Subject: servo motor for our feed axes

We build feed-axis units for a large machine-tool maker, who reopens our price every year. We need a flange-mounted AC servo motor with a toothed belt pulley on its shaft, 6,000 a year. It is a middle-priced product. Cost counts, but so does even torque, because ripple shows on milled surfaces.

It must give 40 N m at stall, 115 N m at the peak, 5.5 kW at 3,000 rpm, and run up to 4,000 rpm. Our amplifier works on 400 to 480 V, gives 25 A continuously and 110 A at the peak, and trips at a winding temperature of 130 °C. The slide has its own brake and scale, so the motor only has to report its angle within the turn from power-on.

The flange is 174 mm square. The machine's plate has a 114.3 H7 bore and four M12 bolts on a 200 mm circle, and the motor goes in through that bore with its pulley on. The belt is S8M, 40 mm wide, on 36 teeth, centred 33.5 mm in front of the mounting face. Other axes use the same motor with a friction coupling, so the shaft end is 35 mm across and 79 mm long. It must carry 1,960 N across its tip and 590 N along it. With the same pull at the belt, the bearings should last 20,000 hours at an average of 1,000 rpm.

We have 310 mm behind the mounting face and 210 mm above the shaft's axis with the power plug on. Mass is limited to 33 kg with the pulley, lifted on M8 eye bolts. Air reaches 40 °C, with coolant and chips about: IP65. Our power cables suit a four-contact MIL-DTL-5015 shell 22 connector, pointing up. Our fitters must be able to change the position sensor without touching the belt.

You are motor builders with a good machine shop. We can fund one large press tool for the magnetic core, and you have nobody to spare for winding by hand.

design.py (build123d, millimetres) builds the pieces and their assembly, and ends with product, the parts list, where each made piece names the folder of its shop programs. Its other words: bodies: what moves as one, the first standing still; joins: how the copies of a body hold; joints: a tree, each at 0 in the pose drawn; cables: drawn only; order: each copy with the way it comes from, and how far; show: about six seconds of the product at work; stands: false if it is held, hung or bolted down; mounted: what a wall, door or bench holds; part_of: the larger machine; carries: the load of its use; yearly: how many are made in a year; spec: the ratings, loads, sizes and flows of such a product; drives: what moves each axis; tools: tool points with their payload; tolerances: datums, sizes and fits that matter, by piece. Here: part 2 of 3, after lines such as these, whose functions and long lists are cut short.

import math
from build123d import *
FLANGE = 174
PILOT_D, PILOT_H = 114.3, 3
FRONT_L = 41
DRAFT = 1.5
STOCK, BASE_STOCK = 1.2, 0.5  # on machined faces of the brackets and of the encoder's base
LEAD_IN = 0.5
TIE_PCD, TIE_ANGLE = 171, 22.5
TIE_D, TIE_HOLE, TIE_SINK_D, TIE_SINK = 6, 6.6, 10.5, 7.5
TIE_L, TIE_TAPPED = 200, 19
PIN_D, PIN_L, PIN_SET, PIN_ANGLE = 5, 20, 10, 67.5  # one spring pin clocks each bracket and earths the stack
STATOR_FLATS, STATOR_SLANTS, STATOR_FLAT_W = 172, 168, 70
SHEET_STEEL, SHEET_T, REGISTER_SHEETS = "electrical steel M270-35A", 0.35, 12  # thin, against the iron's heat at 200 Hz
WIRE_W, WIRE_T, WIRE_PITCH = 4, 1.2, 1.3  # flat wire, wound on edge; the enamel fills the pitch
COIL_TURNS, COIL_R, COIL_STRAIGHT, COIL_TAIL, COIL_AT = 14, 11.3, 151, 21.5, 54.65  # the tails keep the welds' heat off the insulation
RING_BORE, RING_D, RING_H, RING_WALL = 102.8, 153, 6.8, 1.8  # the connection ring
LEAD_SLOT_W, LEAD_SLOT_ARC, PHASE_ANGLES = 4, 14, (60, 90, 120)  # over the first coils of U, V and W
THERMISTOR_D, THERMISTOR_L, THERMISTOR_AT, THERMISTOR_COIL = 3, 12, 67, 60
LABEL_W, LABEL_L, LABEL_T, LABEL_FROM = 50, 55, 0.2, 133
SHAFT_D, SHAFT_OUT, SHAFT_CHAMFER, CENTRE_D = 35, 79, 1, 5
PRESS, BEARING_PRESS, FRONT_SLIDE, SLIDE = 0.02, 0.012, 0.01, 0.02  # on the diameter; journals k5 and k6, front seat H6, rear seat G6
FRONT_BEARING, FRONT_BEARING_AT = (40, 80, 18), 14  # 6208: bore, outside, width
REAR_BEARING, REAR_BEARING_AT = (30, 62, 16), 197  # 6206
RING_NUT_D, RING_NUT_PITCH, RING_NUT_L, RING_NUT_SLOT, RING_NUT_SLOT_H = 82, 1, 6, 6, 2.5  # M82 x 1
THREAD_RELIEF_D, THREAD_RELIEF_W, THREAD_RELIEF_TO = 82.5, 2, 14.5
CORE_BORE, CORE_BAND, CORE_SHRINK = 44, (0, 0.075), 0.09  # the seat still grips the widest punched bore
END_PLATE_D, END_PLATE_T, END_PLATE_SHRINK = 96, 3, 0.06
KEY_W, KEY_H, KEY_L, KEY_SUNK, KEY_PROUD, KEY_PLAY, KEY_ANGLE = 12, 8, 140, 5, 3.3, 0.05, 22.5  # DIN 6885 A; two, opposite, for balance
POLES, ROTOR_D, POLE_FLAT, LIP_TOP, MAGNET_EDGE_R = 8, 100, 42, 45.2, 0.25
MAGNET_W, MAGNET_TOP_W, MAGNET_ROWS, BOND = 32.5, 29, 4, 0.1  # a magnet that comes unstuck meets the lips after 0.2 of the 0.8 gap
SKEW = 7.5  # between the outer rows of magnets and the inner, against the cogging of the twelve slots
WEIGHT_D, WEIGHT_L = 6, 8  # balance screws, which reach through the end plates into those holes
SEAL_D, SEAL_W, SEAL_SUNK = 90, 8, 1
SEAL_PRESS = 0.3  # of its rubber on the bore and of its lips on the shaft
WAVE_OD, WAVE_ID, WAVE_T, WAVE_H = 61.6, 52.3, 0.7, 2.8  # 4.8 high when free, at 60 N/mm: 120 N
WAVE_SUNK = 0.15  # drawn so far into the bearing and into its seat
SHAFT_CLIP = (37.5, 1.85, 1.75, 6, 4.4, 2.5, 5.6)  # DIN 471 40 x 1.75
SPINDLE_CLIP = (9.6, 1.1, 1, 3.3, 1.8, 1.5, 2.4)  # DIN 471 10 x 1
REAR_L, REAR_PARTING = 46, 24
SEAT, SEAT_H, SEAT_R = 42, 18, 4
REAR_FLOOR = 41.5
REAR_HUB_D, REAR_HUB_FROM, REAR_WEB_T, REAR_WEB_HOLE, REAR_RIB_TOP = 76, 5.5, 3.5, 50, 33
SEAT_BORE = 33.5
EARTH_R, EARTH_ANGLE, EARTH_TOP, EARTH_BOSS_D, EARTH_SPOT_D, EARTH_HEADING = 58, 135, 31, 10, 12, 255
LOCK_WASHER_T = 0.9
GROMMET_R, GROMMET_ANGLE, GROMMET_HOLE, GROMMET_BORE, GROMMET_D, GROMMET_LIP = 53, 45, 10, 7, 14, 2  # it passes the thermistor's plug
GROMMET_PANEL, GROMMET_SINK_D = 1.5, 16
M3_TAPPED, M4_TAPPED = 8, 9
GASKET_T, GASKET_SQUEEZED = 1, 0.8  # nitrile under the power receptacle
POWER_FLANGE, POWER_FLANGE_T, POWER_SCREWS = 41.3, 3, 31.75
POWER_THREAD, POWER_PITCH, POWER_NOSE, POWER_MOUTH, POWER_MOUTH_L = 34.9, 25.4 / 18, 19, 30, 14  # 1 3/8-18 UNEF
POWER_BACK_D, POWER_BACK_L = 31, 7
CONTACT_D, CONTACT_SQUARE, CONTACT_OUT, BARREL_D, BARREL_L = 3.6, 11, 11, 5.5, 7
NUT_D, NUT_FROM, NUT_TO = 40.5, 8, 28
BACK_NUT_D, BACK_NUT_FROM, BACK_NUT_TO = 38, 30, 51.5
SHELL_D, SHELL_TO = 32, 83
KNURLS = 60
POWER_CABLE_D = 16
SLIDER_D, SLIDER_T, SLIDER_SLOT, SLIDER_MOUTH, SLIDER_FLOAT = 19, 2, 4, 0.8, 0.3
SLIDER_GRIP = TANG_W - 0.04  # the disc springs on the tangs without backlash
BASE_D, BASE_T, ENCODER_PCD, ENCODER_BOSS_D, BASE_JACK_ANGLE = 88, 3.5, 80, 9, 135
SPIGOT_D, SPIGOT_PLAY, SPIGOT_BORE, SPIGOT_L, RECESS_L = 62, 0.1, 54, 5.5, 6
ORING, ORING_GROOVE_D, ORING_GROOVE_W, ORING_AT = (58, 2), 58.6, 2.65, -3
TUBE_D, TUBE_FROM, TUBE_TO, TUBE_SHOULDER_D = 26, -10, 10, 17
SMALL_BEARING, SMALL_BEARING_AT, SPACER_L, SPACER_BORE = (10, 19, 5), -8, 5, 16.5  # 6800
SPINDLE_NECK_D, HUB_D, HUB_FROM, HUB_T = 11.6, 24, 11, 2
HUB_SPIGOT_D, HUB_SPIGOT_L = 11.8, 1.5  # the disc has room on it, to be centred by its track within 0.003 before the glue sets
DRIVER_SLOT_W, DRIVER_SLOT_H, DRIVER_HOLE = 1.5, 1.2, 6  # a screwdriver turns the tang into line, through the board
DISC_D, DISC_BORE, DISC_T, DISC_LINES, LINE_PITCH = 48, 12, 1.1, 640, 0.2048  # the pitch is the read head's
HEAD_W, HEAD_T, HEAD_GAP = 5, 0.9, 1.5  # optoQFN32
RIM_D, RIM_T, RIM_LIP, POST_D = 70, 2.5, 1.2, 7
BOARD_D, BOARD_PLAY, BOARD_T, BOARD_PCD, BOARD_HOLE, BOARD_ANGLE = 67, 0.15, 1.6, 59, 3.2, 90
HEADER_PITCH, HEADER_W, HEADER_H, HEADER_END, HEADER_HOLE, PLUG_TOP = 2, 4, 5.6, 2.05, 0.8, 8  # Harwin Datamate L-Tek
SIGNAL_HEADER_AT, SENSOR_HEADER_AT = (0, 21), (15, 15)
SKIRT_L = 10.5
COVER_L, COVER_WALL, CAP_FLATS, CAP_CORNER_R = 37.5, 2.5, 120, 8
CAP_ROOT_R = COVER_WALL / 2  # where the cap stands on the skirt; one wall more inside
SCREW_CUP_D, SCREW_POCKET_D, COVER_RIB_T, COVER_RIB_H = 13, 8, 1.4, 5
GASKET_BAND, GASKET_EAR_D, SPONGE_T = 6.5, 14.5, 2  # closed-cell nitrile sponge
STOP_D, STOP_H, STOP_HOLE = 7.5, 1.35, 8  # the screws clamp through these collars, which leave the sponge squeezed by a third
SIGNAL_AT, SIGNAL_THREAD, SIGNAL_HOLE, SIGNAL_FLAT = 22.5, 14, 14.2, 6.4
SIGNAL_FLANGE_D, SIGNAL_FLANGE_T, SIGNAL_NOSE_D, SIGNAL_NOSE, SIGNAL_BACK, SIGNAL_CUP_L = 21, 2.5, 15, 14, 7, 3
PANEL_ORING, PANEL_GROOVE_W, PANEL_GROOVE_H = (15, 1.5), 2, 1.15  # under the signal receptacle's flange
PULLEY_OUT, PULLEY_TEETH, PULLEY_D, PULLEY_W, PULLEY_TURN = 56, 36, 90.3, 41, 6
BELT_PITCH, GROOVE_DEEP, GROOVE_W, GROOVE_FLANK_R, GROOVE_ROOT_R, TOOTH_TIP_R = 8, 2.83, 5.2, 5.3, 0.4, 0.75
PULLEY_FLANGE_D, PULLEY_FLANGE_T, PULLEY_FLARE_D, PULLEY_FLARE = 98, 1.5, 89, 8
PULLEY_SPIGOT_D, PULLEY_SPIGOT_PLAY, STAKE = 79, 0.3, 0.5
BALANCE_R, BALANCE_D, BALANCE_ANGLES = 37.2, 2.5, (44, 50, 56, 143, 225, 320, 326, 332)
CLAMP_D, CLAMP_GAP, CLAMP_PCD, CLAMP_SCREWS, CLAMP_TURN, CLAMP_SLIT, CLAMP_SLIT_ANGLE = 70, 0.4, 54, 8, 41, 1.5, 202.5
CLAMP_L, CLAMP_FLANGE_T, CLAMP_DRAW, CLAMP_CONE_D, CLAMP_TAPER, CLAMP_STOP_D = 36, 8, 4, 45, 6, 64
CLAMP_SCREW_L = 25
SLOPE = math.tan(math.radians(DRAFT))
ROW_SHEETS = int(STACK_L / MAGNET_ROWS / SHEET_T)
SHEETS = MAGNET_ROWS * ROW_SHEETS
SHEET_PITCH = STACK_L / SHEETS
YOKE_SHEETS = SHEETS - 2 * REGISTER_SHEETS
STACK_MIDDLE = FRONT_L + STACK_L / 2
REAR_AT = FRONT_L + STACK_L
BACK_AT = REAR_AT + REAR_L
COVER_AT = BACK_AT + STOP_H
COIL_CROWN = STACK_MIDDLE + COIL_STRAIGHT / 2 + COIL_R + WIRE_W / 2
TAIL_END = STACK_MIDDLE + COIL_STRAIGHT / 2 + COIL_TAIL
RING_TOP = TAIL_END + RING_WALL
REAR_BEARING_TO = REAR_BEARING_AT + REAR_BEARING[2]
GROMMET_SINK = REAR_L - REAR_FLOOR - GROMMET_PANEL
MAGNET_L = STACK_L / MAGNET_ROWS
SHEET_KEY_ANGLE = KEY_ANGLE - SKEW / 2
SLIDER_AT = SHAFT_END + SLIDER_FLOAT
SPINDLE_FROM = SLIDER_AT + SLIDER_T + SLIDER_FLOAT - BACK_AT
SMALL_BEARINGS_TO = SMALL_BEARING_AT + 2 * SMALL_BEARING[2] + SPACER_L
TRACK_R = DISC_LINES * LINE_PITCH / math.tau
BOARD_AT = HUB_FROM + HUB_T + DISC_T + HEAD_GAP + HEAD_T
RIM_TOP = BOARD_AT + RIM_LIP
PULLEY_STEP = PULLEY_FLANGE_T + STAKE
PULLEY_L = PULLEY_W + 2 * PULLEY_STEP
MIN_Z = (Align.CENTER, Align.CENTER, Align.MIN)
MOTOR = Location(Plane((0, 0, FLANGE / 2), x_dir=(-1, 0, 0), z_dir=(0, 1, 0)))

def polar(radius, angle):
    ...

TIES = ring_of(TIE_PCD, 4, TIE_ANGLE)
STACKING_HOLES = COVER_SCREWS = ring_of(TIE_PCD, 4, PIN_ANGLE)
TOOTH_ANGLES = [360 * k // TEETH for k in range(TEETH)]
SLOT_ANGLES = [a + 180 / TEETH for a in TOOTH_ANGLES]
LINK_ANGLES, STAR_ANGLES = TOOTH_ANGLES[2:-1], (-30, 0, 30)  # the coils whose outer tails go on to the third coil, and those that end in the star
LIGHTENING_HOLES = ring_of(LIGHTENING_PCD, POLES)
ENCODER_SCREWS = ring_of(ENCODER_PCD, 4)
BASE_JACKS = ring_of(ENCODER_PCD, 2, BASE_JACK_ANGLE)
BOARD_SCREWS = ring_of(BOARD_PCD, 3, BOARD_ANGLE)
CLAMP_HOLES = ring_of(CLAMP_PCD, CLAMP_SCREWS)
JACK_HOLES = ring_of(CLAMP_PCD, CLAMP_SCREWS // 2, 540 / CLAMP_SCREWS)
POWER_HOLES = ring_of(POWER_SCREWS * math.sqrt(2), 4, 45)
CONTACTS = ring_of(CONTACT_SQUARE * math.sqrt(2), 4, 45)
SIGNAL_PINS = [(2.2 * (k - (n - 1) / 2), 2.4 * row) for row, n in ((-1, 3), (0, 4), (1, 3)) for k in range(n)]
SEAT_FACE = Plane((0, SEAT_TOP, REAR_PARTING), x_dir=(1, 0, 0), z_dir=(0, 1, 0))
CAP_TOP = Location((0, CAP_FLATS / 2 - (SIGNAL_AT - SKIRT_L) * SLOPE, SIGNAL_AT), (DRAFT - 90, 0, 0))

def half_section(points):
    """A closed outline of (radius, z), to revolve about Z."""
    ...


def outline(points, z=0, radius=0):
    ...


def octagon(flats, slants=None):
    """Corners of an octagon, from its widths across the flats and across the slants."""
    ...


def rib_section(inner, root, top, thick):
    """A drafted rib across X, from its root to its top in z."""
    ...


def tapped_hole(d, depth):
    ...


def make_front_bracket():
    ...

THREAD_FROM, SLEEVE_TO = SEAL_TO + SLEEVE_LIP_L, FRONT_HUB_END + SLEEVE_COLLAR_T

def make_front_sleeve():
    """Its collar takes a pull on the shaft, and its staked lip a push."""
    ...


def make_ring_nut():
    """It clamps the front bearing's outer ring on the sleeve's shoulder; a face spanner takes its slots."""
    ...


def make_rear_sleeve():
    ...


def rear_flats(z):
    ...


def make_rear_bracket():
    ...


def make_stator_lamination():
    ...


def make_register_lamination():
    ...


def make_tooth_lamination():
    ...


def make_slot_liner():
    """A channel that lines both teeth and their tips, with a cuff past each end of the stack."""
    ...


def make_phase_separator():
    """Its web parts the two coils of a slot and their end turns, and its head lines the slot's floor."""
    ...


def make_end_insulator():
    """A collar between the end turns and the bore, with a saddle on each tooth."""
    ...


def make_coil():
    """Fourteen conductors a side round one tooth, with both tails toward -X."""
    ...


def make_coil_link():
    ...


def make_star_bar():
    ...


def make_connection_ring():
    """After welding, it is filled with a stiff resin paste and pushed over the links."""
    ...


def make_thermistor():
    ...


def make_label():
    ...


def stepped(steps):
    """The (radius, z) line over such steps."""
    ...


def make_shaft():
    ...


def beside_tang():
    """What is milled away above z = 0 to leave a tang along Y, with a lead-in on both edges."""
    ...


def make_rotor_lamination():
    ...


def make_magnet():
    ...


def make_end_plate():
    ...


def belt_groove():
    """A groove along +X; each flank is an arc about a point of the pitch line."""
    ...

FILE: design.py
def pulley_body(staked):
    """The pulley with the rims of its spigots staked over the flanges, or still upright."""
    spigot, bore = (PULLEY_SPIGOT_D - PULLEY_SPIGOT_PLAY) / 2, CLAMP_D / 2
    lip = PULLEY_SPIGOT_D / 2 + STAKE
    raised = 0 if staked else STAKE * (lip**2 - spigot**2) / (spigot**2 - bore**2)
    rim = [(lip, 0), (lip, STAKE), (spigot, STAKE)] if staked else [(spigot, -raised)]
    rim += [(spigot, PULLEY_STEP), (PULLEY_D / 2 + 1, PULLEY_STEP)]
    with BuildSketch() as teeth:
        Circle(PULLEY_D / 2)
        with PolarLocations(0, PULLEY_TEETH):
            add(belt_groove(), mode=Mode.SUBTRACT)
        fillet([v for v in teeth.vertices() if math.hypot(v.X, v.Y) > PULLEY_D / 2 - 0.01], TOOTH_TIP_R)
    with BuildPart() as pulley:
        revolve(half_section([(bore + LEAD_IN, -raised), *rim, *[(r, PULLEY_L - z) for r, z in rim[::-1]], (CLAMP_STOP_D / 2, PULLEY_L + raised),
                              (CLAMP_STOP_D / 2, CLAMP_L), (bore, CLAMP_L), (bore, LEAD_IN - raised)]), axis=Axis.Z)
        with BuildSketch():
            Circle(PULLEY_D)
            add(teeth.sketch, mode=Mode.SUBTRACT)
        extrude(amount=PULLEY_L, mode=Mode.SUBTRACT)
        with Locations((0, 0, -raised)), Locations(*[polar(BALANCE_R, a) for a in BALANCE_ANGLES]):  # balancing spots
            Cone(BALANCE_D / 2, 0, BALANCE_D / 2, align=MIN_Z, mode=Mode.SUBTRACT)
    return pulley.part


def make_pulley():
    return pulley_body(staked=True)


def flange_line(lift=0, past=0):
    """The belt's side of a pulley flange, flat and then flared; lift moves it through the sheet."""
    c, s = polar(1, PULLEY_FLARE)
    run = (PULLEY_FLANGE_D - PULLEY_FLARE_D) / 2 / c + past
    knee = PULLEY_FLARE_D / 2 - lift * math.tan(math.radians(PULLEY_FLARE / 2))
    return [(PULLEY_SPIGOT_D / 2 - past, lift), (knee, lift), (PULLEY_FLARE_D / 2 + run * c - lift * s, run * s + lift * c)]


def make_pulley_flange():
    with BuildPart() as flange:
        revolve(half_section(flange_line() + flange_line(PULLEY_FLANGE_T)[::-1]), axis=Axis.Z)
    return flange.part


def cone_r(z):
    return CLAMP_CONE_D / 2 - (z - CLAMP_FLANGE_T) * math.tan(math.radians(CLAMP_TAPER))


def make_clamp_inner():
    """The flanged, slit cone that the screws draw into the outer ring; it closes on the shaft."""
    rim, bore, end = (CLAMP_D - CLAMP_GAP) / 2, (SHAFT_D - PRESS) / 2, CLAMP_L - 2
    with BuildPart() as ring:
        revolve(half_section([(bore, 0), (rim - 0.3, 0), (rim, 0.3), (rim, CLAMP_FLANGE_T), (cone_r(CLAMP_FLANGE_T), CLAMP_FLANGE_T), (cone_r(end), end),
                              (bore + LEAD_IN, end), (bore, end - LEAD_IN)]), axis=Axis.Z)
        with Locations(*CLAMP_HOLES):
            Cylinder(TIE_HOLE / 2 - 0.1, CLAMP_FLANGE_T, align=MIN_Z, mode=Mode.SUBTRACT)
        with Locations(*JACK_HOLES):
            Cylinder(3, CLAMP_FLANGE_T, align=MIN_Z, mode=Mode.SUBTRACT)
        Box(CLAMP_D, CLAMP_SLIT, CLAMP_L, rotation=(0, 0, CLAMP_SLIT_ANGLE), align=(Align.MIN, Align.CENTER, Align.MIN), mode=Mode.SUBTRACT)
    return ring.part


def make_clamp_outer():
    """The tapped, slit ring that the cone spreads into the pulley."""
    rim, start = (CLAMP_D + PRESS) / 2, CLAMP_FLANGE_T + CLAMP_DRAW
    with BuildPart() as ring:
        revolve(half_section([(cone_r(start), start), (rim, start), (rim, CLAMP_L - LEAD_IN), (rim - LEAD_IN, CLAMP_L), (cone_r(CLAMP_L), CLAMP_L)]), axis=Axis.Z)
        with Locations(*CLAMP_HOLES):
            Cylinder(3, CLAMP_L, align=MIN_Z, mode=Mode.SUBTRACT)
        Box(CLAMP_D, CLAMP_SLIT, CLAMP_L, rotation=(0, 0, CLAMP_SLIT_ANGLE), align=(Align.MIN, Align.CENTER, Align.MIN), mode=Mode.SUBTRACT)
    return ring.part


def make_slider():
    """Oldham disc: a slot with a flared mouth in each face, for the shaft's tang and the spindle's."""
    half = SLIDER_GRIP / 2
    side = [(half, 0), (half, SLIDER_SLOT - SLIDER_MOUTH), (half + SLIDER_MOUTH, SLIDER_SLOT)]
    slot = extrude(half_section(side + [(-x, z) for x, z in side[::-1]]), amount=SLIDER_D, both=True)
    with BuildPart() as slider:
        with Locations((0, 0, -SLIDER_SLOT)):
            Cylinder(SLIDER_D / 2, SLIDER_T + 2 * SLIDER_SLOT, align=MIN_Z)
        with Locations(Rot(180, 0, 0), Location((0, 0, SLIDER_T), (0, 0, 90))):
            add(slot, mode=Mode.SUBTRACT)
    return slider.part


def base_casting():
    """The encoder's base as it leaves the die, which parts at the face that it is screwed down on."""
    bore, tube, rim, spigot = SMALL_BEARING[1] / 2 - BASE_STOCK, TUBE_D / 2, RIM_D / 2, SPIGOT_D / 2 + BASE_STOCK
    top, lean = RIM_TOP + BASE_STOCK, 0.5
    with BuildPart() as casting:
        revolve(half_section([(TUBE_SHOULDER_D / 2 - BASE_STOCK - 0.2, TUBE_FROM), (tube - lean, TUBE_FROM), (tube, -1), (tube + 1, 0), (SPIGOT_BORE / 2 - 1, 0), (SPIGOT_BORE / 2, -1),
                              (SPIGOT_BORE / 2 + 0.3, -SPIGOT_L - BASE_STOCK), (spigot, -SPIGOT_L - BASE_STOCK), (spigot + 0.3, -BASE_STOCK), (BASE_D / 2, -BASE_STOCK), (BASE_D / 2 - 0.2, BASE_T),
                              (rim + lean, BASE_T), (rim, top), (rim - RIM_T, top), (rim - RIM_T - lean, BASE_T + 1), (rim - RIM_T - lean - 1, BASE_T), (tube + 1, BASE_T),
                              (tube, BASE_T + 1), (tube - 0.3, TUBE_TO), (bore, TUBE_TO), (bore - 0.5, SMALL_BEARING_AT + BASE_STOCK), (TUBE_SHOULDER_D / 2 - BASE_STOCK, SMALL_BEARING_AT + BASE_STOCK)]), axis=Axis.Z)
        with BuildSketch(Plane.XY.offset(BOARD_AT + BASE_STOCK)):  # posts, tied to the rim
            with PolarLocations(BOARD_PCD / 2, len(BOARD_SCREWS), BOARD_ANGLE):
                Circle(POST_D / 2)
                Rectangle(rim - RIM_T / 2 - BOARD_PCD / 2, POST_D, align=(Align.MIN, Align.CENTER))
        extrude(amount=BASE_T - 1 - BOARD_AT - BASE_STOCK, taper=-DRAFT)
    return casting.part


def base_bore_line():
    bore = (SMALL_BEARING[1] + SLIDE) / 2
    return [(bore + 0.3, TUBE_TO), (bore, TUBE_TO - 0.3), (bore, SMALL_BEARING_AT), (TUBE_SHOULDER_D / 2, SMALL_BEARING_AT), (TUBE_SHOULDER_D / 2, TUBE_FROM - 1)]


def board_seat_line():
    """The recess that centres the board, and its read head, on the bearings."""
    r = (BOARD_D + BOARD_PLAY) / 2
    return [(r + 0.3, RIM_TOP), (r, RIM_TOP - 0.3), (r, BOARD_AT), ((BOARD_PCD - POST_D) / 2 - 1, BOARD_AT)]


def make_encoder_base():
    spigot, root = (SPIGOT_D - SPIGOT_PLAY) / 2, ORING_GROOVE_D / 2
    near, far = ORING_AT + ORING_GROOVE_W / 2, ORING_AT - ORING_GROOVE_W / 2
    with BuildPart() as base:
        add(base_casting())
        revolve(half_section([(BASE_D, 0), (spigot, 0), (spigot, near), (root, near), (root, far), (spigot, far), (spigot, 0.3 - SPIGOT_L), (spigot - 0.3, -SPIGOT_L),
                              (SPIGOT_BORE / 2, -SPIGOT_L), (SPIGOT_BORE / 2, -SPIGOT_L - 1), (BASE_D, -SPIGOT_L - 1)]), axis=Axis.Z, mode=Mode.SUBTRACT)
        revolve(half_section([(0, TUBE_TO), *base_bore_line(), (0, TUBE_FROM - 1)]), axis=Axis.Z, mode=Mode.SUBTRACT)
        split(bisect_by=Plane.XY.offset(RIM_TOP), keep=Keep.BOTTOM)
        revolve(half_section([(0, RIM_TOP), *board_seat_line(), (0, BOARD_AT)]), axis=Axis.Z, mode=Mode.SUBTRACT)
        with Locations(*ENCODER_SCREWS):
            Cylinder(2.25, BASE_T, align=MIN_Z, mode=Mode.SUBTRACT)
        with Locations(*BASE_JACKS):  # M4: two of its own screws jack it out of the bracket
            Cylinder(2, BASE_T, align=MIN_Z, mode=Mode.SUBTRACT)
        with Locations((0, 0, BOARD_AT)), Locations(*BOARD_SCREWS):
            add(tapped_hole(3, M3_TAPPED), mode=Mode.SUBTRACT)
    return base.part


def spindle_steps():
    hub_to = HUB_FROM + HUB_T
    return ([(SMALL_BEARING[0] - SLIDE, SPINDLE_FROM, SMALL_BEARINGS_TO, 0.3), (SPINDLE_NECK_D, SMALL_BEARINGS_TO, HUB_FROM, 0.1), (HUB_D, HUB_FROM, hub_to, 0.3)],
            [(HUB_SPIGOT_D, hub_to + HUB_SPIGOT_L, hub_to, 0.3)])


def make_encoder_spindle():
    front, rear = spindle_steps()
    with BuildPart() as spindle:
        revolve(half_section([(0, SPINDLE_FROM), *stepped(front), *stepped(rear)[::-1], (0, rear[0][1])]), axis=Axis.Z)
        with BuildSketch(Plane.XY.offset(SMALL_BEARING_AT)):  # circlip groove
            Circle(HUB_D / 2)
            Circle(SPINDLE_CLIP[0] / 2, mode=Mode.SUBTRACT)
        extrude(amount=-SPINDLE_CLIP[1], mode=Mode.SUBTRACT)
        with Locations(Location((0, 0, SPINDLE_FROM), (0, 0, 90))):
            add(beside_tang(), mode=Mode.SUBTRACT)
        with BuildSketch(Plane.XY.offset(rear[0][1])):  # screwdriver slot, in line with the tang
            Rectangle(HUB_D, DRIVER_SLOT_W)
        extrude(amount=-DRIVER_SLOT_H, mode=Mode.SUBTRACT)
    return spindle.part


SPACER_D = SMALL_BEARING[1] - 0.1


def make_bearing_spacer():
    with BuildPart() as spacer:
        with BuildSketch():
            Circle(SPACER_D / 2)
            Circle(SPACER_BORE / 2, mode=Mode.SUBTRACT)
        extrude(amount=SPACER_L)
    return spacer.part


def make_code_disc():
    with BuildPart() as disc:
        with BuildSketch():
            Circle(DISC_D / 2)
            Circle(DISC_BORE / 2, mode=Mode.SUBTRACT)
        extrude(amount=DISC_T)
    return disc.part


def make_read_head():
    """Light source, detectors and interpolator in one package, as sold; it hangs under the board."""
    with BuildPart() as head:
        with BuildSketch():
            Rectangle(HEAD_W, HEAD_W)
        extrude(amount=-HEAD_T)
    return head.part


def header_pins(ways, at=(0, 0)):
    return [(at[0] + HEADER_PITCH * (k - (ways - 1) / 2), at[1]) for k in range(ways)]


def make_encoder_board():
    with BuildPart() as board:
        with BuildSketch():
            Circle(BOARD_D / 2)
            Circle(DRIVER_HOLE / 2, mode=Mode.SUBTRACT)
            with Locations(*BOARD_SCREWS):
                Circle(BOARD_HOLE / 2, mode=Mode.SUBTRACT)
            with Locations(*header_pins(4, SIGNAL_HEADER_AT), *header_pins(2, SENSOR_HEADER_AT)):
                Circle(HEADER_HOLE / 2, mode=Mode.SUBTRACT)
        extrude(amount=BOARD_T)
    return board.part


def header_mouth(ways, grow=0):
    """The opening of a header, with a keyway in one wall."""
    with BuildSketch() as mouth:
        Rectangle(HEADER_PITCH * ways + 0.4 + grow, HEADER_W - 1.2 + grow)
        Rectangle(1.4, HEADER_W / 2, align=(Align.CENTER, Align.MIN))
    return mouth.sketch


def make_header(ways):
    with BuildPart() as header:
        Box(HEADER_PITCH * ways + 2 * HEADER_END, HEADER_W, HEADER_H, align=MIN_Z)
        with BuildSketch(Plane.XY.offset(HEADER_H)):
            add(header_mouth(ways))
        extrude(amount=1.5 - HEADER_H, mode=Mode.SUBTRACT)
        with BuildSketch():
            with Locations(*header_pins(ways)):
                Circle(0.25)
        extrude(amount=-BOARD_T - 0.8)
    return header.part


def make_header_plug(ways):
    with BuildPart() as plug:
        with BuildSketch(Plane.XY.offset(1.5)):
            add(header_mouth(ways, PRESS))
        extrude(amount=HEADER_H - 1.5)
        with Locations((0, 0, HEADER_H)):
            Box(HEADER_PITCH * ways + 1, HEADER_W, PLUG_TOP - HEADER_H, align=MIN_Z)
    return plug.part


# ================================================================ cover and gaskets
def cover_form(inset):
    """The cover's outside, or with inset the room in it: an octagonal skirt, and a cap over the encoder."""
    skirt, cap = SKIRT_L - inset, COVER_L - inset
    with BuildPart() as form:
        loft([outline(octagon(FLANGE - 2 * inset - 2 * z * SLOPE), z, 3.5 - inset) for z in (0, skirt)], ruled=True)
        fillet(form.faces().sort_by(Axis.Z)[-1].edges(), 0.8 if inset else 2)
        with BuildPart() as dome:
            loft([outline(octagon(CAP_FLATS - 2 * inset - 2 * (z - SKIRT_L) * SLOPE), z, CAP_CORNER_R - inset) for z in (skirt - 1, cap)], ruled=True)
            fillet(dome.faces().sort_by(Axis.Z)[-1].edges(), 4 - inset)
        shoulder = [f for f in form.faces().filter_by(Plane.XY) if f.inner_wires()][0]
        fillet(shoulder.inner_wires()[0].edges(), CAP_ROOT_R + inset)
    return form.part


def cover_room():
    """The room in the cover, less its screw cups and ribs."""
    with BuildPart() as room:
        add(cover_form(COVER_WALL))
        with BuildSketch(Plane.XY.offset(-1)):
            with PolarLocations(TIE_PCD / 2, 4, PIN_ANGLE):
                Circle(SCREW_CUP_D / 2)
                Rectangle(SCREW_CUP_D, SCREW_CUP_D, align=(Align.MIN, Align.CENTER))
        extrude(amount=SKIRT_L, taper=-DRAFT, mode=Mode.SUBTRACT)
        rib = extrude(rib_section(CAP_FLATS / 2 + 3, SKIRT_L, SKIRT_L - COVER_WALL - COVER_RIB_H, COVER_RIB_T), (FLANGE - CAP_FLATS) / 2, dir=(1, 0, 0), mode=Mode.PRIVATE)
        with PolarLocations(0, 8):
            add(rib, mode=Mode.SUBTRACT)
    return room.part


def signal_core(past=0):
    """The hole for the signal receptacle, with a flat against turning; a slide forms it."""
    with BuildPart() as core:
        with BuildSketch(Plane((0, CAP_FLATS / 2 - 2 * COVER_WALL, SIGNAL_AT), x_dir=(1, 0, 0), z_dir=(0, 1, 0))):
            Circle(SIGNAL_HOLE / 2)
            with Locations((SIGNAL_FLAT + 0.1, 0)):
                Rectangle(2, SIGNAL_HOLE, align=(Align.MIN, Align.CENTER), mode=Mode.SUBTRACT)
        extrude(amount=2 * COVER_WALL + past)
    return core.part


def screw_pockets():
    with BuildPart() as pockets:
        with Locations(*COVER_SCREWS):
            with Locations((0, 0, -STOP_H)):
                Cylinder(2.25, STOP_H + COVER_WALL, align=MIN_Z)
            with Locations((0, 0, COVER_WALL)):
                Cone(SCREW_POCKET_D / 2, SCREW_POCKET_D / 2 + SKIRT_L * SLOPE, SKIRT_L, align=MIN_Z)
    return pockets.part


def screw_stops():
    with BuildPart() as stops:
        with Locations((0, 0, -STOP_H)), Locations(*COVER_SCREWS):
            Cylinder(STOP_D / 2, STOP_H, align=MIN_Z)
    return stops.part


def make_cover():
    with BuildPart() as cover:
        add(cover_form(0))
        add(cover_room(), mode=Mode.SUBTRACT)
        add(screw_stops())
        add(screw_pockets(), mode=Mode.SUBTRACT)
        add(signal_core(), mode=Mode.SUBTRACT)
    return cover.part


def gasket_window():
    with BuildSketch() as window:
        Polygon(*octagon(rear_flats(REAR_L) - 2 * GASKET_BAND), align=None)
        with Locations(*COVER_SCREWS):
            Circle(GASKET_EAR_D / 2, mode=Mode.SUBTRACT)
    return window.sketch


def make_cover_gasket():
    with BuildPart() as gasket:
        with BuildSketch():
            add(outline(octagon(rear_flats(REAR_L)), radius=3))
            add(gasket_window(), mode=Mode.SUBTRACT)
            with Locations(*COVER_SCREWS):
                Circle(STOP_HOLE / 2, mode=Mode.SUBTRACT)
        extrude(amount=SPONGE_T)
    return gasket.part


def make_power_gasket():
    with BuildPart() as gasket:
        with BuildSketch():
            RectangleRounded(POWER_FLANGE, POWER_FLANGE, SEAT_R)
            Circle(SEAT_BORE / 2, mode=Mode.SUBTRACT)
            with Locations(*POWER_HOLES):
                Circle(1.6, mode=Mode.SUBTRACT)
        extrude(amount=GASKET_T)
    return gasket.part


# ================================================================ connectors, as sold
POWER_FACE = POWER_FLANGE_T + POWER_NOSE - POWER_MOUTH_L  # the insert's face, above the flange's underside


def make_power_receptacle():
    mouth = POWER_MOUTH / 2
    with BuildPart() as shell:
        with BuildSketch():
            RectangleRounded(POWER_FLANGE, POWER_FLANGE, SEAT_R)
            with Locations(*POWER_HOLES):
                Circle(1.6, mode=Mode.SUBTRACT)
        extrude(amount=POWER_FLANGE_T)
        Cylinder(POWER_THREAD / 2, POWER_FLANGE_T + POWER_NOSE, align=MIN_Z)
        with Locations((0, 0, -POWER_BACK_L)):
            Cylinder(POWER_BACK_D / 2, POWER_BACK_L, align=MIN_Z)
            Cylinder(mouth - 1.5, POWER_BACK_L + POWER_FACE, align=MIN_Z, mode=Mode.SUBTRACT)
        with BuildSketch(Plane.XY.offset(POWER_FACE)):  # the mouth, with its key
            Circle(mouth)
            with Locations((0, mouth)):
                Rectangle(2, 2, mode=Mode.SUBTRACT)
        extrude(amount=POWER_MOUTH_L, mode=Mode.SUBTRACT)
    return shell.part


def make_power_insert():
    with BuildPart() as insert:
        with BuildSketch(Plane.XY.offset(-POWER_BACK_L)):
            Circle(POWER_MOUTH / 2 - 1.5)
            with Locations(*CONTACTS):
                Circle(CONTACT_D / 2, mode=Mode.SUBTRACT)
        extrude(amount=POWER_BACK_L + POWER_FACE)
    return insert.part


def make_power_contact():
    """A size 8 pin, crimped on its lead and then clicked into the insert from behind."""
    pin, tip, end = CONTACT_D / 2, POWER_FACE + CONTACT_OUT, -POWER_BACK_L - BARREL_L
    with BuildPart() as contact:
        revolve(half_section([(0, tip), (pin - 0.8, tip), (pin, tip - 1), (pin, -POWER_BACK_L), (BARREL_D / 2, -POWER_BACK_L), (BARREL_D / 2, end), (pin, end), (pin, end + 4), (0, end + 4)]), axis=Axis.Z)
    return contact.part


def make_power_plug():
    """Barrel, insert and back shell of the cable plug."""
    barrel, shell, collar, cable = POWER_MOUTH / 2 - 0.1, SHELL_D / 2, POWER_FLANGE_T + POWER_NOSE, POWER_CABLE_D / 2 + 0.2
    with BuildPart() as plug:
        revolve(half_section([(0, POWER_FACE), (barrel, POWER_FACE), (barrel, collar), (POWER_THREAD / 2 - 0.5, collar), (POWER_THREAD / 2 - 0.5, collar + 3), (shell, collar + 3),
                              (shell, SHELL_TO - 1.5), (shell - 1.5, SHELL_TO), (cable, SHELL_TO), (cable, SHELL_TO - 8), (shell - 2, SHELL_TO - 8), (shell - 2, BACK_NUT_FROM + 4),
                              (0, BACK_NUT_FROM + 4)]), axis=Axis.Z)
        with BuildSketch(Plane.XY.offset(POWER_FACE)):  # sockets and keyway
            with Locations(*CONTACTS):
                Circle(CONTACT_D / 2)
            with Locations((0, POWER_MOUTH / 2)):
                Rectangle(2.2, 2.2)
        extrude(amount=POWER_MOUTH_L, mode=Mode.SUBTRACT)
    return plug.part


def knurled_nut(d, start, end, bore_line, plain):
    with BuildPart() as nut:
        revolve(half_section([(d / 2 - 1, start), (d / 2, start + 1), (d / 2, end - 1), (d / 2 - 1, end), *bore_line]), axis=Axis.Z)
        with BuildSketch(Plane.XY.offset(start + plain[0])):
            with PolarLocations(d / 2, KNURLS):
                Rectangle(0.5, 0.5, rotation=45)
        extrude(amount=end - start - sum(plain), mode=Mode.SUBTRACT)
    return nut.part


def make_coupling_nut():
    lip = POWER_FLANGE_T + POWER_NOSE + 3
    return knurled_nut(NUT_D, NUT_FROM, NUT_TO, [(SHELL_D / 2 + 0.1, NUT_TO), (SHELL_D / 2 + 0.1, lip), (POWER_THREAD / 2, lip), (POWER_THREAD / 2, NUT_FROM)], (4, 4))


def make_back_nut():
    return knurled_nut(BACK_NUT_D, BACK_NUT_FROM, BACK_NUT_TO, [(SHELL_D / 2, BACK_NUT_TO), (SHELL_D / 2, BACK_NUT_FROM)], (2, 7))


def make_signal_receptacle():
    """Ten pins in a sealed shell, held by a jam nut."""
    with BuildPart() as shell:
        with BuildSketch():
            Circle(SIGNAL_THREAD / 2)
            with Locations((SIGNAL_FLAT, 0)):
                Rectangle(2, SIGNAL_THREAD, align=(Align.MIN, Align.CENTER), mode=Mode.SUBTRACT)
        extrude(amount=-SIGNAL_BACK)
        nose = SIGNAL_NOSE_D / 2
        revolve(half_section([(0, 0), (SIGNAL_FLANGE_D / 2, 0), (SIGNAL_FLANGE_D / 2, SIGNAL_FLANGE_T), (nose, SIGNAL_FLANGE_T), (nose, SIGNAL_NOSE - 5), (nose - 0.6, SIGNAL_NOSE - 5),
                              (nose - 0.6, SIGNAL_NOSE - 3), (nose, SIGNAL_NOSE - 3), (nose, SIGNAL_NOSE - 0.5), (nose - 0.5, SIGNAL_NOSE), (nose - 1.5, SIGNAL_NOSE),
                              (nose - 1.5, SIGNAL_NOSE / 2), (0, SIGNAL_NOSE / 2)]), axis=Axis.Z)
        with BuildSketch():
            Circle(PANEL_ORING[0] / 2 + PANEL_GROOVE_W)
            Circle(PANEL_ORING[0] / 2, mode=Mode.SUBTRACT)
        extrude(amount=PANEL_GROOVE_H, mode=Mode.SUBTRACT)
        with BuildSketch(Plane.XY.offset(-SIGNAL_BACK - SIGNAL_CUP_L)):
            with Locations(*SIGNAL_PINS):
                Circle(0.5)
        extrude(amount=SIGNAL_BACK + SIGNAL_CUP_L + SIGNAL_NOSE - 2)
    return shell.part


def make_panel_nut():
    with BuildPart() as nut:  # M14 x 1
        with BuildSketch():
            RegularPolygon(17 / 2, 6, major_radius=False)
            Circle(SIGNAL_THREAD / 2, mode=Mode.SUBTRACT)
        extrude(amount=2.5)
    return nut.part


TERMINAL_T, TERMINAL_BARREL, TERMINAL_END = 1, 5.6, 13.7  # crimp ring terminal M4, 4 to 6 mm2


def make_earth_terminal():
    with BuildPart() as terminal:
        with BuildSketch():
            Circle(4.75)
            Rectangle(8.1, 0.85 * TERMINAL_BARREL, align=(Align.MIN, Align.CENTER))
            Circle(2.15, mode=Mode.SUBTRACT)
        extrude(amount=TERMINAL_T)
        with BuildSketch(Plane.YZ.offset(TERMINAL_END)):
            with Locations((0, TERMINAL_BARREL / 2)):
                Circle(TERMINAL_BARREL / 2)
                Circle(TERMINAL_BARREL / 2 - TERMINAL_T, mode=Mode.SUBTRACT)
        extrude(amount=-6.2)
    return terminal.part


# ================================================================ standard parts
def make_cap_screw(d, length):
    """ISO 4762."""
    head, key = {3: (5.5, 2.5), 4: (7, 3), 6: (10, 5)}[d]
    with BuildPart() as screw:
        revolve(half_section([(0, -length), (0.4 * d, -length), (d / 2, 0.1 * d - length), (d / 2, 0), (head / 2, 0), (head / 2, 0.9 * d), (head / 2 - 0.1 * d, d), (0, d)]), axis=Axis.Z)
        with BuildSketch(Plane.XY.offset(d)):
            RegularPolygon(key / 2, 6, major_radius=False)
        extrude(amount=-0.55 * d, mode=Mode.SUBTRACT)
    return screw.part

def make_pan_screw(length):
    """ISO 7045 M3."""
    with BuildPart() as screw:
        revolve(half_section([(0, -length), (1.15, -length), (1.5, 0.35 - length), (1.5, 0), (2.8, 0), (2.8, 1.1), (2.4, 1.9), (1.6, 2.4), (0, 2.4)]), axis=Axis.Z)
        with BuildSketch(Plane.XY.offset(2.4)):
            Rectangle(3, 0.7)
            Rectangle(0.7, 3)
        extrude(amount=-1.4, mode=Mode.SUBTRACT)
    return screw.part


def make_spring_pin():
    """ISO 8752, closed to the size of its hole."""
    with BuildPart() as pin:
        with Locations((0, 0, -PIN_L / 2)):
            Cylinder(PIN_D / 2, PIN_L)
            chamfer(pin.edges().filter_by(GeomType.CIRCLE), 1, 0.5)
            Cylinder(PIN_D / 2 - 1, PIN_L, mode=Mode.SUBTRACT)
        with Locations((0, -PIN_D / 2, -PIN_L / 2)):
            Box(0.6, PIN_D, PIN_L, mode=Mode.SUBTRACT)
    return pin.part


def make_set_screw(d, length):
    """ISO 4026."""
    with BuildPart() as screw:
        revolve(half_section([(0, -length), (0.4 * d, -length), (d / 2, 0.1 * d - length), (d / 2, 0), (0, 0)]), axis=Axis.Z)
        with BuildSketch():
            RegularPolygon(d / 4, 6, major_radius=False)
        extrude(amount=-0.55 * d, mode=Mode.SUBTRACT)
    return screw.part


def make_key():
    with BuildPart() as key:
        with BuildSketch():
            SlotOverall(KEY_L, KEY_W)
        extrude(amount=KEY_H)
        chamfer(key.faces().sort_by(Axis.Z)[0].edges() + key.faces().sort_by(Axis.Z)[-1].edges(), 0.5)
    return key.part


def race_sizes(bore, outside, width):
    """A deep groove bearing: the radius of its balls, of their circle and of both rings' lands, and its chamfer."""
    room = outside - bore
    return 0.15 * room, (outside + bore) / 4, bore / 2 + 0.16 * room, outside / 2 - 0.16 * room, width / 18


def make_inner_ring(bore, outside, width):
    """The inner ring with its balls; the cage is left out."""
    ball, circle, land, _, edge = race_sizes(bore, outside, width)
    with BuildPart() as ring:
        revolve(half_section([(bore / 2 + edge, 0), (land, 0), (land, width), (bore / 2 + edge, width), (bore / 2, width - edge), (bore / 2, edge)]), axis=Axis.Z)
        with Locations((0, 0, width / 2)), PolarLocations(circle, 9, 20):
            Sphere(ball, rotation=(0, 90, 0))
    return ring.part


def make_outer_ring(bore, outside, width):
    """The outer ring with its raceway and both seals, which stand back from its faces."""
    ball, circle, lip, land, edge = race_sizes(bore, outside, width)
    r, lip = outside / 2, lip + 0.05
    half = [(land, 2 * edge), (lip, 2 * edge), (lip, edge), (land + edge, edge), (land + edge, 0), (r - edge, 0), (r, edge)]
    with BuildPart() as ring:
        revolve(half_section(half + [(x, width - z) for x, z in half[::-1]]), axis=Axis.Z)
        with Locations((0, 0, width / 2)):
            Torus(circle, ball + 0.03, mode=Mode.SUBTRACT)
    return ring.part


def make_shaft_circlip(groove, slot, thick, lug, back, hole, gap):
    inner, across = groove / 2, gap / 2 + hole
    with BuildPart() as ring:
        with BuildSketch():
            with Locations((0, 0.2 * back)):
                Circle(inner + 0.8 * back)
            with Locations((-across, -0.6 * inner), (across, -0.6 * inner)):
                Rectangle(2 * hole, inner + lug, align=(Align.CENTER, Align.MAX))
            Circle(inner + lug, mode=Mode.INTERSECT)
            Circle(inner, mode=Mode.SUBTRACT)
            Rectangle(gap, inner + 2 * lug, align=(Align.CENTER, Align.MAX), mode=Mode.SUBTRACT)
            down = math.sqrt((inner + lug - hole) ** 2 - across**2)
            with Locations((-across, -down), (across, -down)):
                Circle(hole / 2, mode=Mode.SUBTRACT)
        extrude(amount=thick)
    return ring.part


def make_wave_washer():
    wave = (WAVE_H - WAVE_T) / 2 + WAVE_SUNK
    rims = [Edge.make_spline([(*polar(d / 2, a), wave * (1 + math.cos(math.radians(3 * a)))) for a in range(0, 360, 10)], periodic=True) for d in (WAVE_ID, WAVE_OD)]
    with BuildPart() as washer:
        extrude(Face.make_surface_from_curves(*rims), amount=WAVE_T, dir=(0, 0, 1))
    return washer.part


def make_shaft_seal():
    """Rubber on a steel case, with a dust lip in front and the sprung lip behind."""
    r, rim, w = (SHAFT_D - SEAL_PRESS) / 2, (SEAL_D + SEAL_PRESS) / 2, SEAL_W
    with BuildPart() as seal:
        revolve(half_section([(r, 0.4), (r + 1.6, 0), (r + 5, 0), (r + 5.5, 0.5), (rim - 4, 0.5), (rim - 3.5, 0), (rim - 0.6, 0), (rim, 0.8), (rim, w - 0.8), (rim - 0.6, w), (rim - 2.5, w),
                              (rim - 2.5, 2.7), (r + 2.6, 2.7), (r + 2.2, 4), (r + 3.2, 5), (r + 3.2, 6.4), (r + 1.8, 7.4), (r, 5.8), (r + 1.6, 2.2), (r, 0.9)]), axis=Axis.Z)
    return seal.part


def make_o_ring(bore, cord):
    with BuildPart() as ring:
        Torus((bore + cord) / 2, cord / 2)
    return ring.part


def make_lock_washer():
    """DIN 127 B M4, pressed flat."""
    with BuildPart() as washer:
        with BuildSketch():
            Circle(7.6 / 2)
            Circle(4.6 / 2, mode=Mode.SUBTRACT)
            Rectangle(7.6, 0.3, align=(Align.MIN, Align.CENTER), mode=Mode.SUBTRACT)
        extrude(amount=LOCK_WASHER_T)
    return washer.part


def make_grommet():
    wall, bore, hole, lip = GROMMET_PANEL, GROMMET_BORE / 2, GROMMET_HOLE / 2, GROMMET_D / 2
    with BuildPart() as grommet:
        revolve(half_section([(bore, GROMMET_LIP), (lip - 0.6, GROMMET_LIP), (lip, 0), (hole, 0), (hole, -wall), (lip, -wall), (lip - 0.6, -wall - GROMMET_LIP), (bore, -wall - GROMMET_LIP)]), axis=Axis.Z)
    return grommet.part


# ================================================================ places
def at(z, turn=0, xy=(0, 0)):
    """On the motor, z behind the flange face."""
    return MOTOR * Rot(0, 0, turn) * Pos(*xy, z)


def facing_front(z, turn=0, xy=(0, 0)):
    return at(z, turn, xy) * Rot(180, 0, 0)


def radial(radius, angle, z):
    """With its Z outward from the axis and its X toward the flange."""
    return at(z, angle, (radius, 0)) * Rot(0, 90, 0)


def row_skew(row):
    return SKEW / 2 if row in (0, MAGNET_ROWS - 1) else -SKEW / 2


def rotor_sheet_place(k):
    """The sheets of the inner rows are turned over about the keyway, which skews their poles the other way."""
    z = FRONT_L + k * SHEET_PITCH
    return (at(z, KEY_ANGLE) if row_skew(k // ROW_SHEETS) > 0 else facing_front(z + SHEET_T, KEY_ANGLE)) * Rot(0, 0, -SHEET_KEY_ANGLE)


REGISTER_ZS = [z + k * SHEET_PITCH for z in (FRONT_L, REAR_AT - REGISTER_SHEETS * SHEET_PITCH) for k in range(REGISTER_SHEETS)]
WEIGHT_PLACES = [place(z, SKEW / 2, xy) for place, z in ((facing_front, FRONT_L - END_PLATE_T), (at, REAR_AT + END_PLATE_T)) for xy in LIGHTENING_HOLES[::POLES // 2]]
SEAT_PLACE = at(REAR_AT) * Location(SEAT_FACE)
POWER_PLACE = SEAT_PLACE * Pos(0, 0, GASKET_SQUEEZED)
SIGNAL_PLACE = at(COVER_AT) * CAP_TOP
EARTH_PLACE = at(REAR_AT + EARTH_TOP, 0, polar(EARTH_R, EARTH_ANGLE)) * Rot(0, 0, EARTH_HEADING) * Rot(180, 0, 0)
THERMISTOR_PLACE = at(COIL_CROWN + THERMISTOR_D / 2, THERMISTOR_COIL, (THERMISTOR_AT, 0)) * Rot(0, -90, 0)
BOARD_TOP = BACK_AT + BOARD_AT + BOARD_T
SMALL_BEARING_ZS = [BACK_AT + SMALL_BEARING_AT, BACK_AT + SMALL_BEARINGS_TO - SMALL_BEARING[2]]
GASKET_SUNK = (GASKET_T - GASKET_SQUEEZED) / 2

if __name__ == "__main__":
    yoke_sheet, register_sheet, tooth_sheet, rotor_sheet = make_stator_lamination(), make_register_lamination(), make_tooth_lamination(), make_rotor_lamination()
    coil, liner, separator, insulator, coil_link = make_coil(), make_slot_liner(), make_phase_separator(), make_end_insulator(), make_coil_link()
    magnet, end_plate, pulley_flange, contact = make_magnet(), make_end_plate(), make_pulley_flange(), make_power_contact()
    key, spring_pin, weight = make_key(), make_spring_pin(), make_set_screw(WEIGHT_D, WEIGHT_L)
    tie_bolt, clamp_screw, m4_screw = make_cap_screw(TIE_D, TIE_L), make_cap_screw(6, CLAMP_SCREW_L), make_cap_screw(4, 10)
    power_screw, board_screw = make_pan_screw(10), make_pan_screw(8)
    small_inner, small_outer = make_inner_ring(*SMALL_BEARING), make_outer_ring(*SMALL_BEARING)
    assembly = Compound(children=[
        at(0) * make_front_bracket(),  # Front bracket-1
        at(REAR_AT) * make_rear_bracket(),  # Rear bracket-1
        at(0) * make_front_sleeve(),  # Front sleeve-1
        at(REAR_AT + REAR_HUB_FROM) * make_rear_sleeve(),  # Rear sleeve-1
        *[at(FRONT_L + (REGISTER_SHEETS + k) * SHEET_PITCH) * yoke_sheet for k in range(YOKE_SHEETS)],  # Stator lamination
        *[at(z) * register_sheet for z in REGISTER_ZS],  # Register lamination
        *[at(FRONT_L + k * SHEET_PITCH) * tooth_sheet for k in range(SHEETS)],  # Tooth lamination
        *[place * insulator for place in (facing_front(FRONT_L), at(REAR_AT))],  # End insulator
        *[at(STACK_MIDDLE, a) * liner for a in SLOT_ANGLES],  # Slot liner
        *[radial(COIL_AT, a, STACK_MIDDLE) * coil for a in TOOTH_ANGLES],  # Coil
        *[at(STACK_MIDDLE, a) * separator for a in SLOT_ANGLES],  # Phase separator
        *[at(TAIL_END - WIRE_W, a) * coil_link for a in LINK_ANGLES],  # Coil link
        at(TAIL_END - WIRE_W) * make_star_bar(),  # Star bar-1
        at(RING_TOP - RING_H) * make_connection_ring(),  # Connection ring-1
        THERMISTOR_PLACE * make_thermistor(),  # Thermistor-1
        at(LABEL_FROM + LABEL_L / 2, 0, (0, STATOR_FLATS / 2)) * Rot(-90, 0, 0) * make_label(),  # Rating label-1
        *[at(z, PIN_ANGLE, (TIE_PCD / 2, 0)) * spring_pin for z in (FRONT_L - PIN_SET + PIN_L, REAR_AT + PIN_SET)],  # Spring pin
        *[facing_front(TIE_SINK, 0, xy) * tie_bolt for xy in TIES],  # Tie bolt
        at(0, KEY_ANGLE) * make_shaft(),  # Shaft-1
        *[radial(CORE_BORE / 2 - KEY_SUNK, KEY_ANGLE + a, STACK_MIDDLE) * key for a in (0, 180)],  # Rotor key
        *[rotor_sheet_place(k) * rotor_sheet for k in range(SHEETS)],  # Rotor lamination
        *[at(FRONT_L + (row + 0.5) * MAGNET_L, 360 * k / POLES + row_skew(row)) * magnet for row in range(MAGNET_ROWS) for k in range(POLES)],  # Magnet
        *[at(z, SKEW / 2) * end_plate for z in (FRONT_L - END_PLATE_T, REAR_AT)],  # Rotor end plate
        *[place * weight for place in WEIGHT_PLACES],  # Balance screw
        at(FRONT_BEARING_AT) * make_inner_ring(*FRONT_BEARING),  # Front bearing inner ring-1
        at(FRONT_BEARING_AT) * make_outer_ring(*FRONT_BEARING),  # Front bearing outer ring-1
        at(REAR_BEARING_AT) * make_inner_ring(*REAR_BEARING),  # Rear bearing inner ring-1
        at(REAR_BEARING_AT) * make_outer_ring(*REAR_BEARING),  # Rear bearing outer ring-1
        at(REAR_BEARING_TO - WAVE_SUNK) * make_wave_washer(),  # Wave washer-1
        at(FRONT_BEARING_AT - RING_NUT_L) * make_ring_nut(),  # Ring nut-1
        at(FRONT_BEARING_AT - SHAFT_CLIP[2]) * make_shaft_circlip(*SHAFT_CLIP),  # Shaft circlip-1
        at(SEAL_SUNK - PILOT_H) * make_shaft_seal(),  # Shaft seal-1
        at(-PULLEY_OUT, PULLEY_TURN) * make_pulley(),  # Pulley-1
        facing_front(PULLEY_STEP - PULLEY_OUT) * pulley_flange,  # Pulley flange-1
        at(PULLEY_STEP + PULLEY_W - PULLEY_OUT) * pulley_flange,  # Pulley flange-2
        at(-PULLEY_OUT, CLAMP_TURN) * make_clamp_inner(),  # Clamp inner ring-1
        at(-PULLEY_OUT, CLAMP_TURN) * make_clamp_outer(),  # Clamp outer ring-1
        *[facing_front(-PULLEY_OUT, CLAMP_TURN, xy) * clamp_screw for xy in CLAMP_HOLES],  # Clamp screw
        at(SLIDER_AT, KEY_ANGLE) * make_slider(),  # Coupling slider-1
        at(BACK_AT) * make_encoder_base(),  # Encoder base-1
        at(BACK_AT + ORING_AT) * make_o_ring(*ORING),  # Encoder O-ring-1
        at(BACK_AT, KEY_ANGLE) * make_encoder_spindle(),  # Encoder spindle-1
        *[at(z) * small_inner for z in SMALL_BEARING_ZS],  # Encoder bearing inner ring
        *[at(z) * small_outer for z in SMALL_BEARING_ZS],  # Encoder bearing outer ring
        at(SMALL_BEARING_ZS[0] + SMALL_BEARING[2]) * make_bearing_spacer(),  # Bearing spacer-1
        at(SMALL_BEARING_ZS[0] - SPINDLE_CLIP[2]) * make_shaft_circlip(*SPINDLE_CLIP),  # Spindle circlip-1
        at(BACK_AT + HUB_FROM + HUB_T) * make_code_disc(),  # Code disc-1
        at(BACK_AT + BOARD_AT) * make_encoder_board(),  # Encoder board-1
        at(BACK_AT + BOARD_AT, 0, (0, -TRACK_R)) * make_read_head(),  # Read head-1
        at(BOARD_TOP, 0, SIGNAL_HEADER_AT) * make_header(4),  # Signal header-1
        at(BOARD_TOP, 0, SIGNAL_HEADER_AT) * make_header_plug(4),  # Signal plug-1
        at(BOARD_TOP, 0, SENSOR_HEADER_AT) * make_header(2),  # Thermistor header-1
        at(BOARD_TOP, 0, SENSOR_HEADER_AT) * make_header_plug(2),  # Thermistor plug-1
        *[at(BOARD_TOP, 0, xy) * board_screw for xy in BOARD_SCREWS],  # Board screw
        *[at(BACK_AT + BASE_T, 0, xy) * m4_screw for xy in ENCODER_SCREWS],  # Encoder screw
        at(BACK_AT - GROMMET_SINK, 0, polar(GROMMET_R, GROMMET_ANGLE)) * make_grommet(),  # Grommet-1
        at(BACK_AT - (SPONGE_T - STOP_H) / 2) * make_cover_gasket(),  # Cover gasket-1
        at(COVER_AT) * make_cover(),  # Cover-1
        *[at(COVER_AT + COVER_WALL, 0, xy) * m4_screw for xy in COVER_SCREWS],  # Cover screw
        SIGNAL_PLACE * make_signal_receptacle(),  # Signal receptacle-1
        SIGNAL_PLACE * Pos(0, 0, PANEL_GROOVE_H / 2) * make_o_ring(*PANEL_ORING),  # Panel O-ring-1
        SIGNAL_PLACE * Pos(0, 0, -COVER_WALL) * Rot(180, 0, 0) * make_panel_nut(),  # Jam nut-1
        EARTH_PLACE * make_earth_terminal(),  # Earth terminal-1
        EARTH_PLACE * Pos(0, 0, TERMINAL_T) * make_lock_washer(),  # Earth washer-1
        EARTH_PLACE * Pos(0, 0, TERMINAL_T + LOCK_WASHER_T) * make_cap_screw(4, 8),  # Earth screw-1
        SEAT_PLACE * Pos(0, 0, -GASKET_SUNK) * make_power_gasket(),  # Power gasket-1
        POWER_PLACE * make_power_receptacle(),  # Power receptacle-1
        POWER_PLACE * make_power_insert(),  # Power insert-1
        *[POWER_PLACE * Pos(*xy) * contact for xy in CONTACTS],  # Power contact
        *[POWER_PLACE * Pos(*xy, POWER_FLANGE_T) * power_screw for xy in POWER_HOLES],  # Receptacle screw
        POWER_PLACE * make_power_plug(),  # Power plug-1
        POWER_PLACE * make_coupling_nut(),  # Coupling nut-1
        POWER_PLACE * make_back_nut(),  # Back nut-1
    ])


# ================================================================ the product
def copies(name, count, first=1):
    return [f"{name}-{k}" for k in range(first, first + count)]


def made(folder, material, finish, **more):
    return {"folder": folder, "material": material, "finish": finish, **more}


def bought(name, material, finish, grams, **more):
    return {"bought": name, "material": material, "finish": finish, "grams": grams, **more}


def thread(male, d, pitch, start, end):
    return {"male": male, "d": d, "pitch": pitch, "from": list(start), "to": list(end)}


def band(d, z, size, angle=0):
    """A round face's tolerance: a class, or so much under and over its drawn size."""
    return {"at": [*polar(d / 2, angle), z], "size": size}


def bands(z, **diameters):
    """The tolerance classes of a piece's round faces at that z."""
    return {"features": [band(d, z, size) for size, d in diameters.items()]}


def put(names, way=None, travel=40, **more):
    return {"put": [names] if isinstance(names, str) else names, **({"from": list(way), "travel": travel} if way else {}), **more}


def spot(place, point, heading):
    """A point of a cable, and its heading there, both given in that place's own axes."""
    there = (place * Pos(*point)).position
    return ["housing", list(there), list(((place * Pos(*point) * Pos(*heading)).position - there).normalized())]


def cable(d, finish, *spots):
    return {"d": d, "finish": finish, "through": list(spots)}


FRONT, BACK, UP, DOWN = (0, -1, 0), (0, 1, 0), (0, 0, 1), (0, 0, -1)
TOOTH_SHEETS, ROTOR_SHEETS = copies("Tooth lamination", SHEETS), copies("Rotor lamination", SHEETS)
HOUSING_SHEETS = [*copies("Register lamination", REGISTER_SHEETS), *copies("Stator lamination", YOKE_SHEETS), *copies("Register lamination", REGISTER_SHEETS, REGISTER_SHEETS + 1)]
LINKS = copies("Coil link", len(LINK_ANGLES))
MAGNETS = copies("Magnet", POLES * MAGNET_ROWS)
FRONT_RINGS = ["Front bearing inner ring-1", "Front bearing outer ring-1"]
REAR_RINGS = ["Rear bearing inner ring-1", "Rear bearing outer ring-1"]
CLAMP = "keyless locking assembly 35 x 70, slit taper rings, 8 x M6 at 10 N m, 430 N m"
RECEPTACLE = "sealed box receptacle MS3452W22-22P, 4 rear-release crimp pins, 46 A, 500 V"
PLUG = "sealed straight cable plug MS3106E22-22S, 4 sockets, 46 A, 500 V"
PLUG_FINISH = "#b09c78 steel"  # yellow chromate on zinc

# Wiring. The leads are welded to the inner tails of the first three coils, and potted with them in the connection ring.
LEAD_D, SIGNAL_D, SENSOR_D = 3.2, 1.1, 1.4  # 4 mm2 in thin-walled ETFE; 0.14 mm2; the same with two layers of insulation, for 4 kV
# Each lead has about 50 mm of slack or more, so that its pin is clicked in with the receptacle lifted out of its seat; the loops are then laced together.
LOOP_OUTER, LOOP_INNER, LOOP_FROM, LOOP_FRONT, LOOP_BACK = 74, 54.5, 13, RING_TOP + 3.2, RING_TOP + 7
SENSOR_WAY_R = 46  # the thermistor's wires pass between the bearing hub and the winding


def coil_at(angle):
    return f"Coil-{TOOTH_ANGLES.index(angle % 360) + 1}"


def pin_barrel(k):
    return spot(POWER_PLACE, (*CONTACTS[k], -POWER_BACK_L - BARREL_L + 2), (0, 0, -1))


def round_hub(radius, angle, z, way):
    return spot(at(z, angle), (radius, 0, 0), (0, way, 0))


def phase_lead(phase, contact, way, turn, z):
    """From its pin along the wall, round a hairpin at that angle, and back to the coil's inner tail."""
    middle, colour = (LOOP_OUTER + LOOP_INNER) / 2, ("red", "white", "black")[phase]
    return cable(LEAD_D, f"{colour} plastic", pin_barrel(contact), round_hub(LOOP_OUTER, 90 + way * LOOP_FROM, z, way), round_hub(LOOP_OUTER, turn, z, way),
                 spot(at(z, turn), (middle, way * (LOOP_OUTER - middle), 0), (-1, 0, 0)), round_hub(LOOP_INNER, turn, z, -way),
                 spot(at(TAIL_END, PHASE_ANGLES[phase]), (COIL_AT, -COIL_R, 0), (0, -way, -1)))


def earth_lead():
    return cable(LEAD_D, "#7fb800 plastic", pin_barrel(2), *[round_hub(LOOP_OUTER, a, LOOP_BACK, 1) for a in (90 + LOOP_FROM, EARTH_ANGLE, EARTH_ANGLE + 14)],
                 spot(EARTH_PLACE, (TERMINAL_END + 10, 11, TERMINAL_BARREL / 2), (0, -1, 0)), spot(EARTH_PLACE, (TERMINAL_END - 1, 0, TERMINAL_BARREL / 2), (-1, 0, 0)))


def signal_wire(pin, way, finish):
    """It circles the board, so that the cover can be laid aside before the plug is drawn."""
    x, y, high = header_pins(4, SIGNAL_HEADER_AT)[way][0], SIGNAL_HEADER_AT[1], PLUG_TOP + 6
    loop = [round_hub(RIM_D / 2 + 6, a, BOARD_TOP + PLUG_TOP + way * (SIGNAL_D + 0.2), 1) for a in (125, 180, 235)]
    return cable(SIGNAL_D, finish, spot(SIGNAL_PLACE, (*SIGNAL_PINS[pin], -SIGNAL_BACK - SIGNAL_CUP_L), (0, 0, -1)), *loop,
                 *[spot(at(BOARD_TOP), (x, along, high), (0, 1, 0)) for along in (-y, y - 6)], spot(at(BOARD_TOP), (x, y, PLUG_TOP), (0, 0, -1)))


def thermistor_wire(way):
    side, x = (way - 0.5) * (SENSOR_D + 0.1), header_pins(2, SENSOR_HEADER_AT)[1 - way][0]
    through = lambda radius, z, heading, angle=GROMMET_ANGLE: spot(at(z, angle), (radius, side, 0), heading)
    return cable(SENSOR_D, "blue plastic", spot(THERMISTOR_PLACE, (0, side, THERMISTOR_L), (0, 0, 1)), through(RING_BORE / 2, COIL_CROWN + THERMISTOR_D / 2, (-1, 0, 0), THERMISTOR_COIL),
                 through(SENSOR_WAY_R, TAIL_END - 1, (0, 0, 1), THERMISTOR_COIL), through(GROMMET_R, REAR_AT + REAR_FLOOR - 3, (0, 0, 1)), through(GROMMET_R, BACK_AT + 3, (0, 0, 1)),
                 through(GROMMET_R - 2, BOARD_TOP + 2, (0, 0, 1)), through(RIM_D / 2, BOARD_TOP + PLUG_TOP + 7, (-1, 0, 0)), spot(at(BOARD_TOP), (x, SENSOR_HEADER_AT[1], PLUG_TOP), (0, 0, -1)))


def stacked(sheets):
    return [put(sheets[0]), *[put(name, BACK, 2) for name in sheets[1:]]]


def core_row(row):
    """One row of the rotor: its sheets, and then its magnets, which slide in under their lips."""
    sheets = [put(name, BACK if name != ROTOR_SHEETS[0] else None, 2) for name in ROTOR_SHEETS[row * ROW_SHEETS:(row + 1) * ROW_SHEETS]]
    return [*sheets, put(MAGNETS[row * POLES:(row + 1) * POLES], BACK, MAGNET_L + 2)]


def toward_axis(angle, far):
    c, s = polar(far, angle)
    return [c, 0, -s]


product = {
    "name": "AC servo motor with timing pulley",
    "yearly": 6000,
    "part_of": "machine-tool feed axis",
    "stands": False,
    "mounted": ["Front bracket-1"],
    "pieces": {
        "Front bracket": made("front_bracket", "aluminium A356", "aluminium"),  # painted black but for the flange face and pilot, whose finish it takes
        "Rear bracket": made("rear_bracket", "aluminium A356", "black paint"),
        "Front sleeve": made("front_sleeve", "steel C45", "steel", set=True, threads=[thread(False, RING_NUT_D, RING_NUT_PITCH, (0, 0, THREAD_FROM), (0, 0, THREAD_RELIEF_TO - THREAD_RELIEF_W))]),
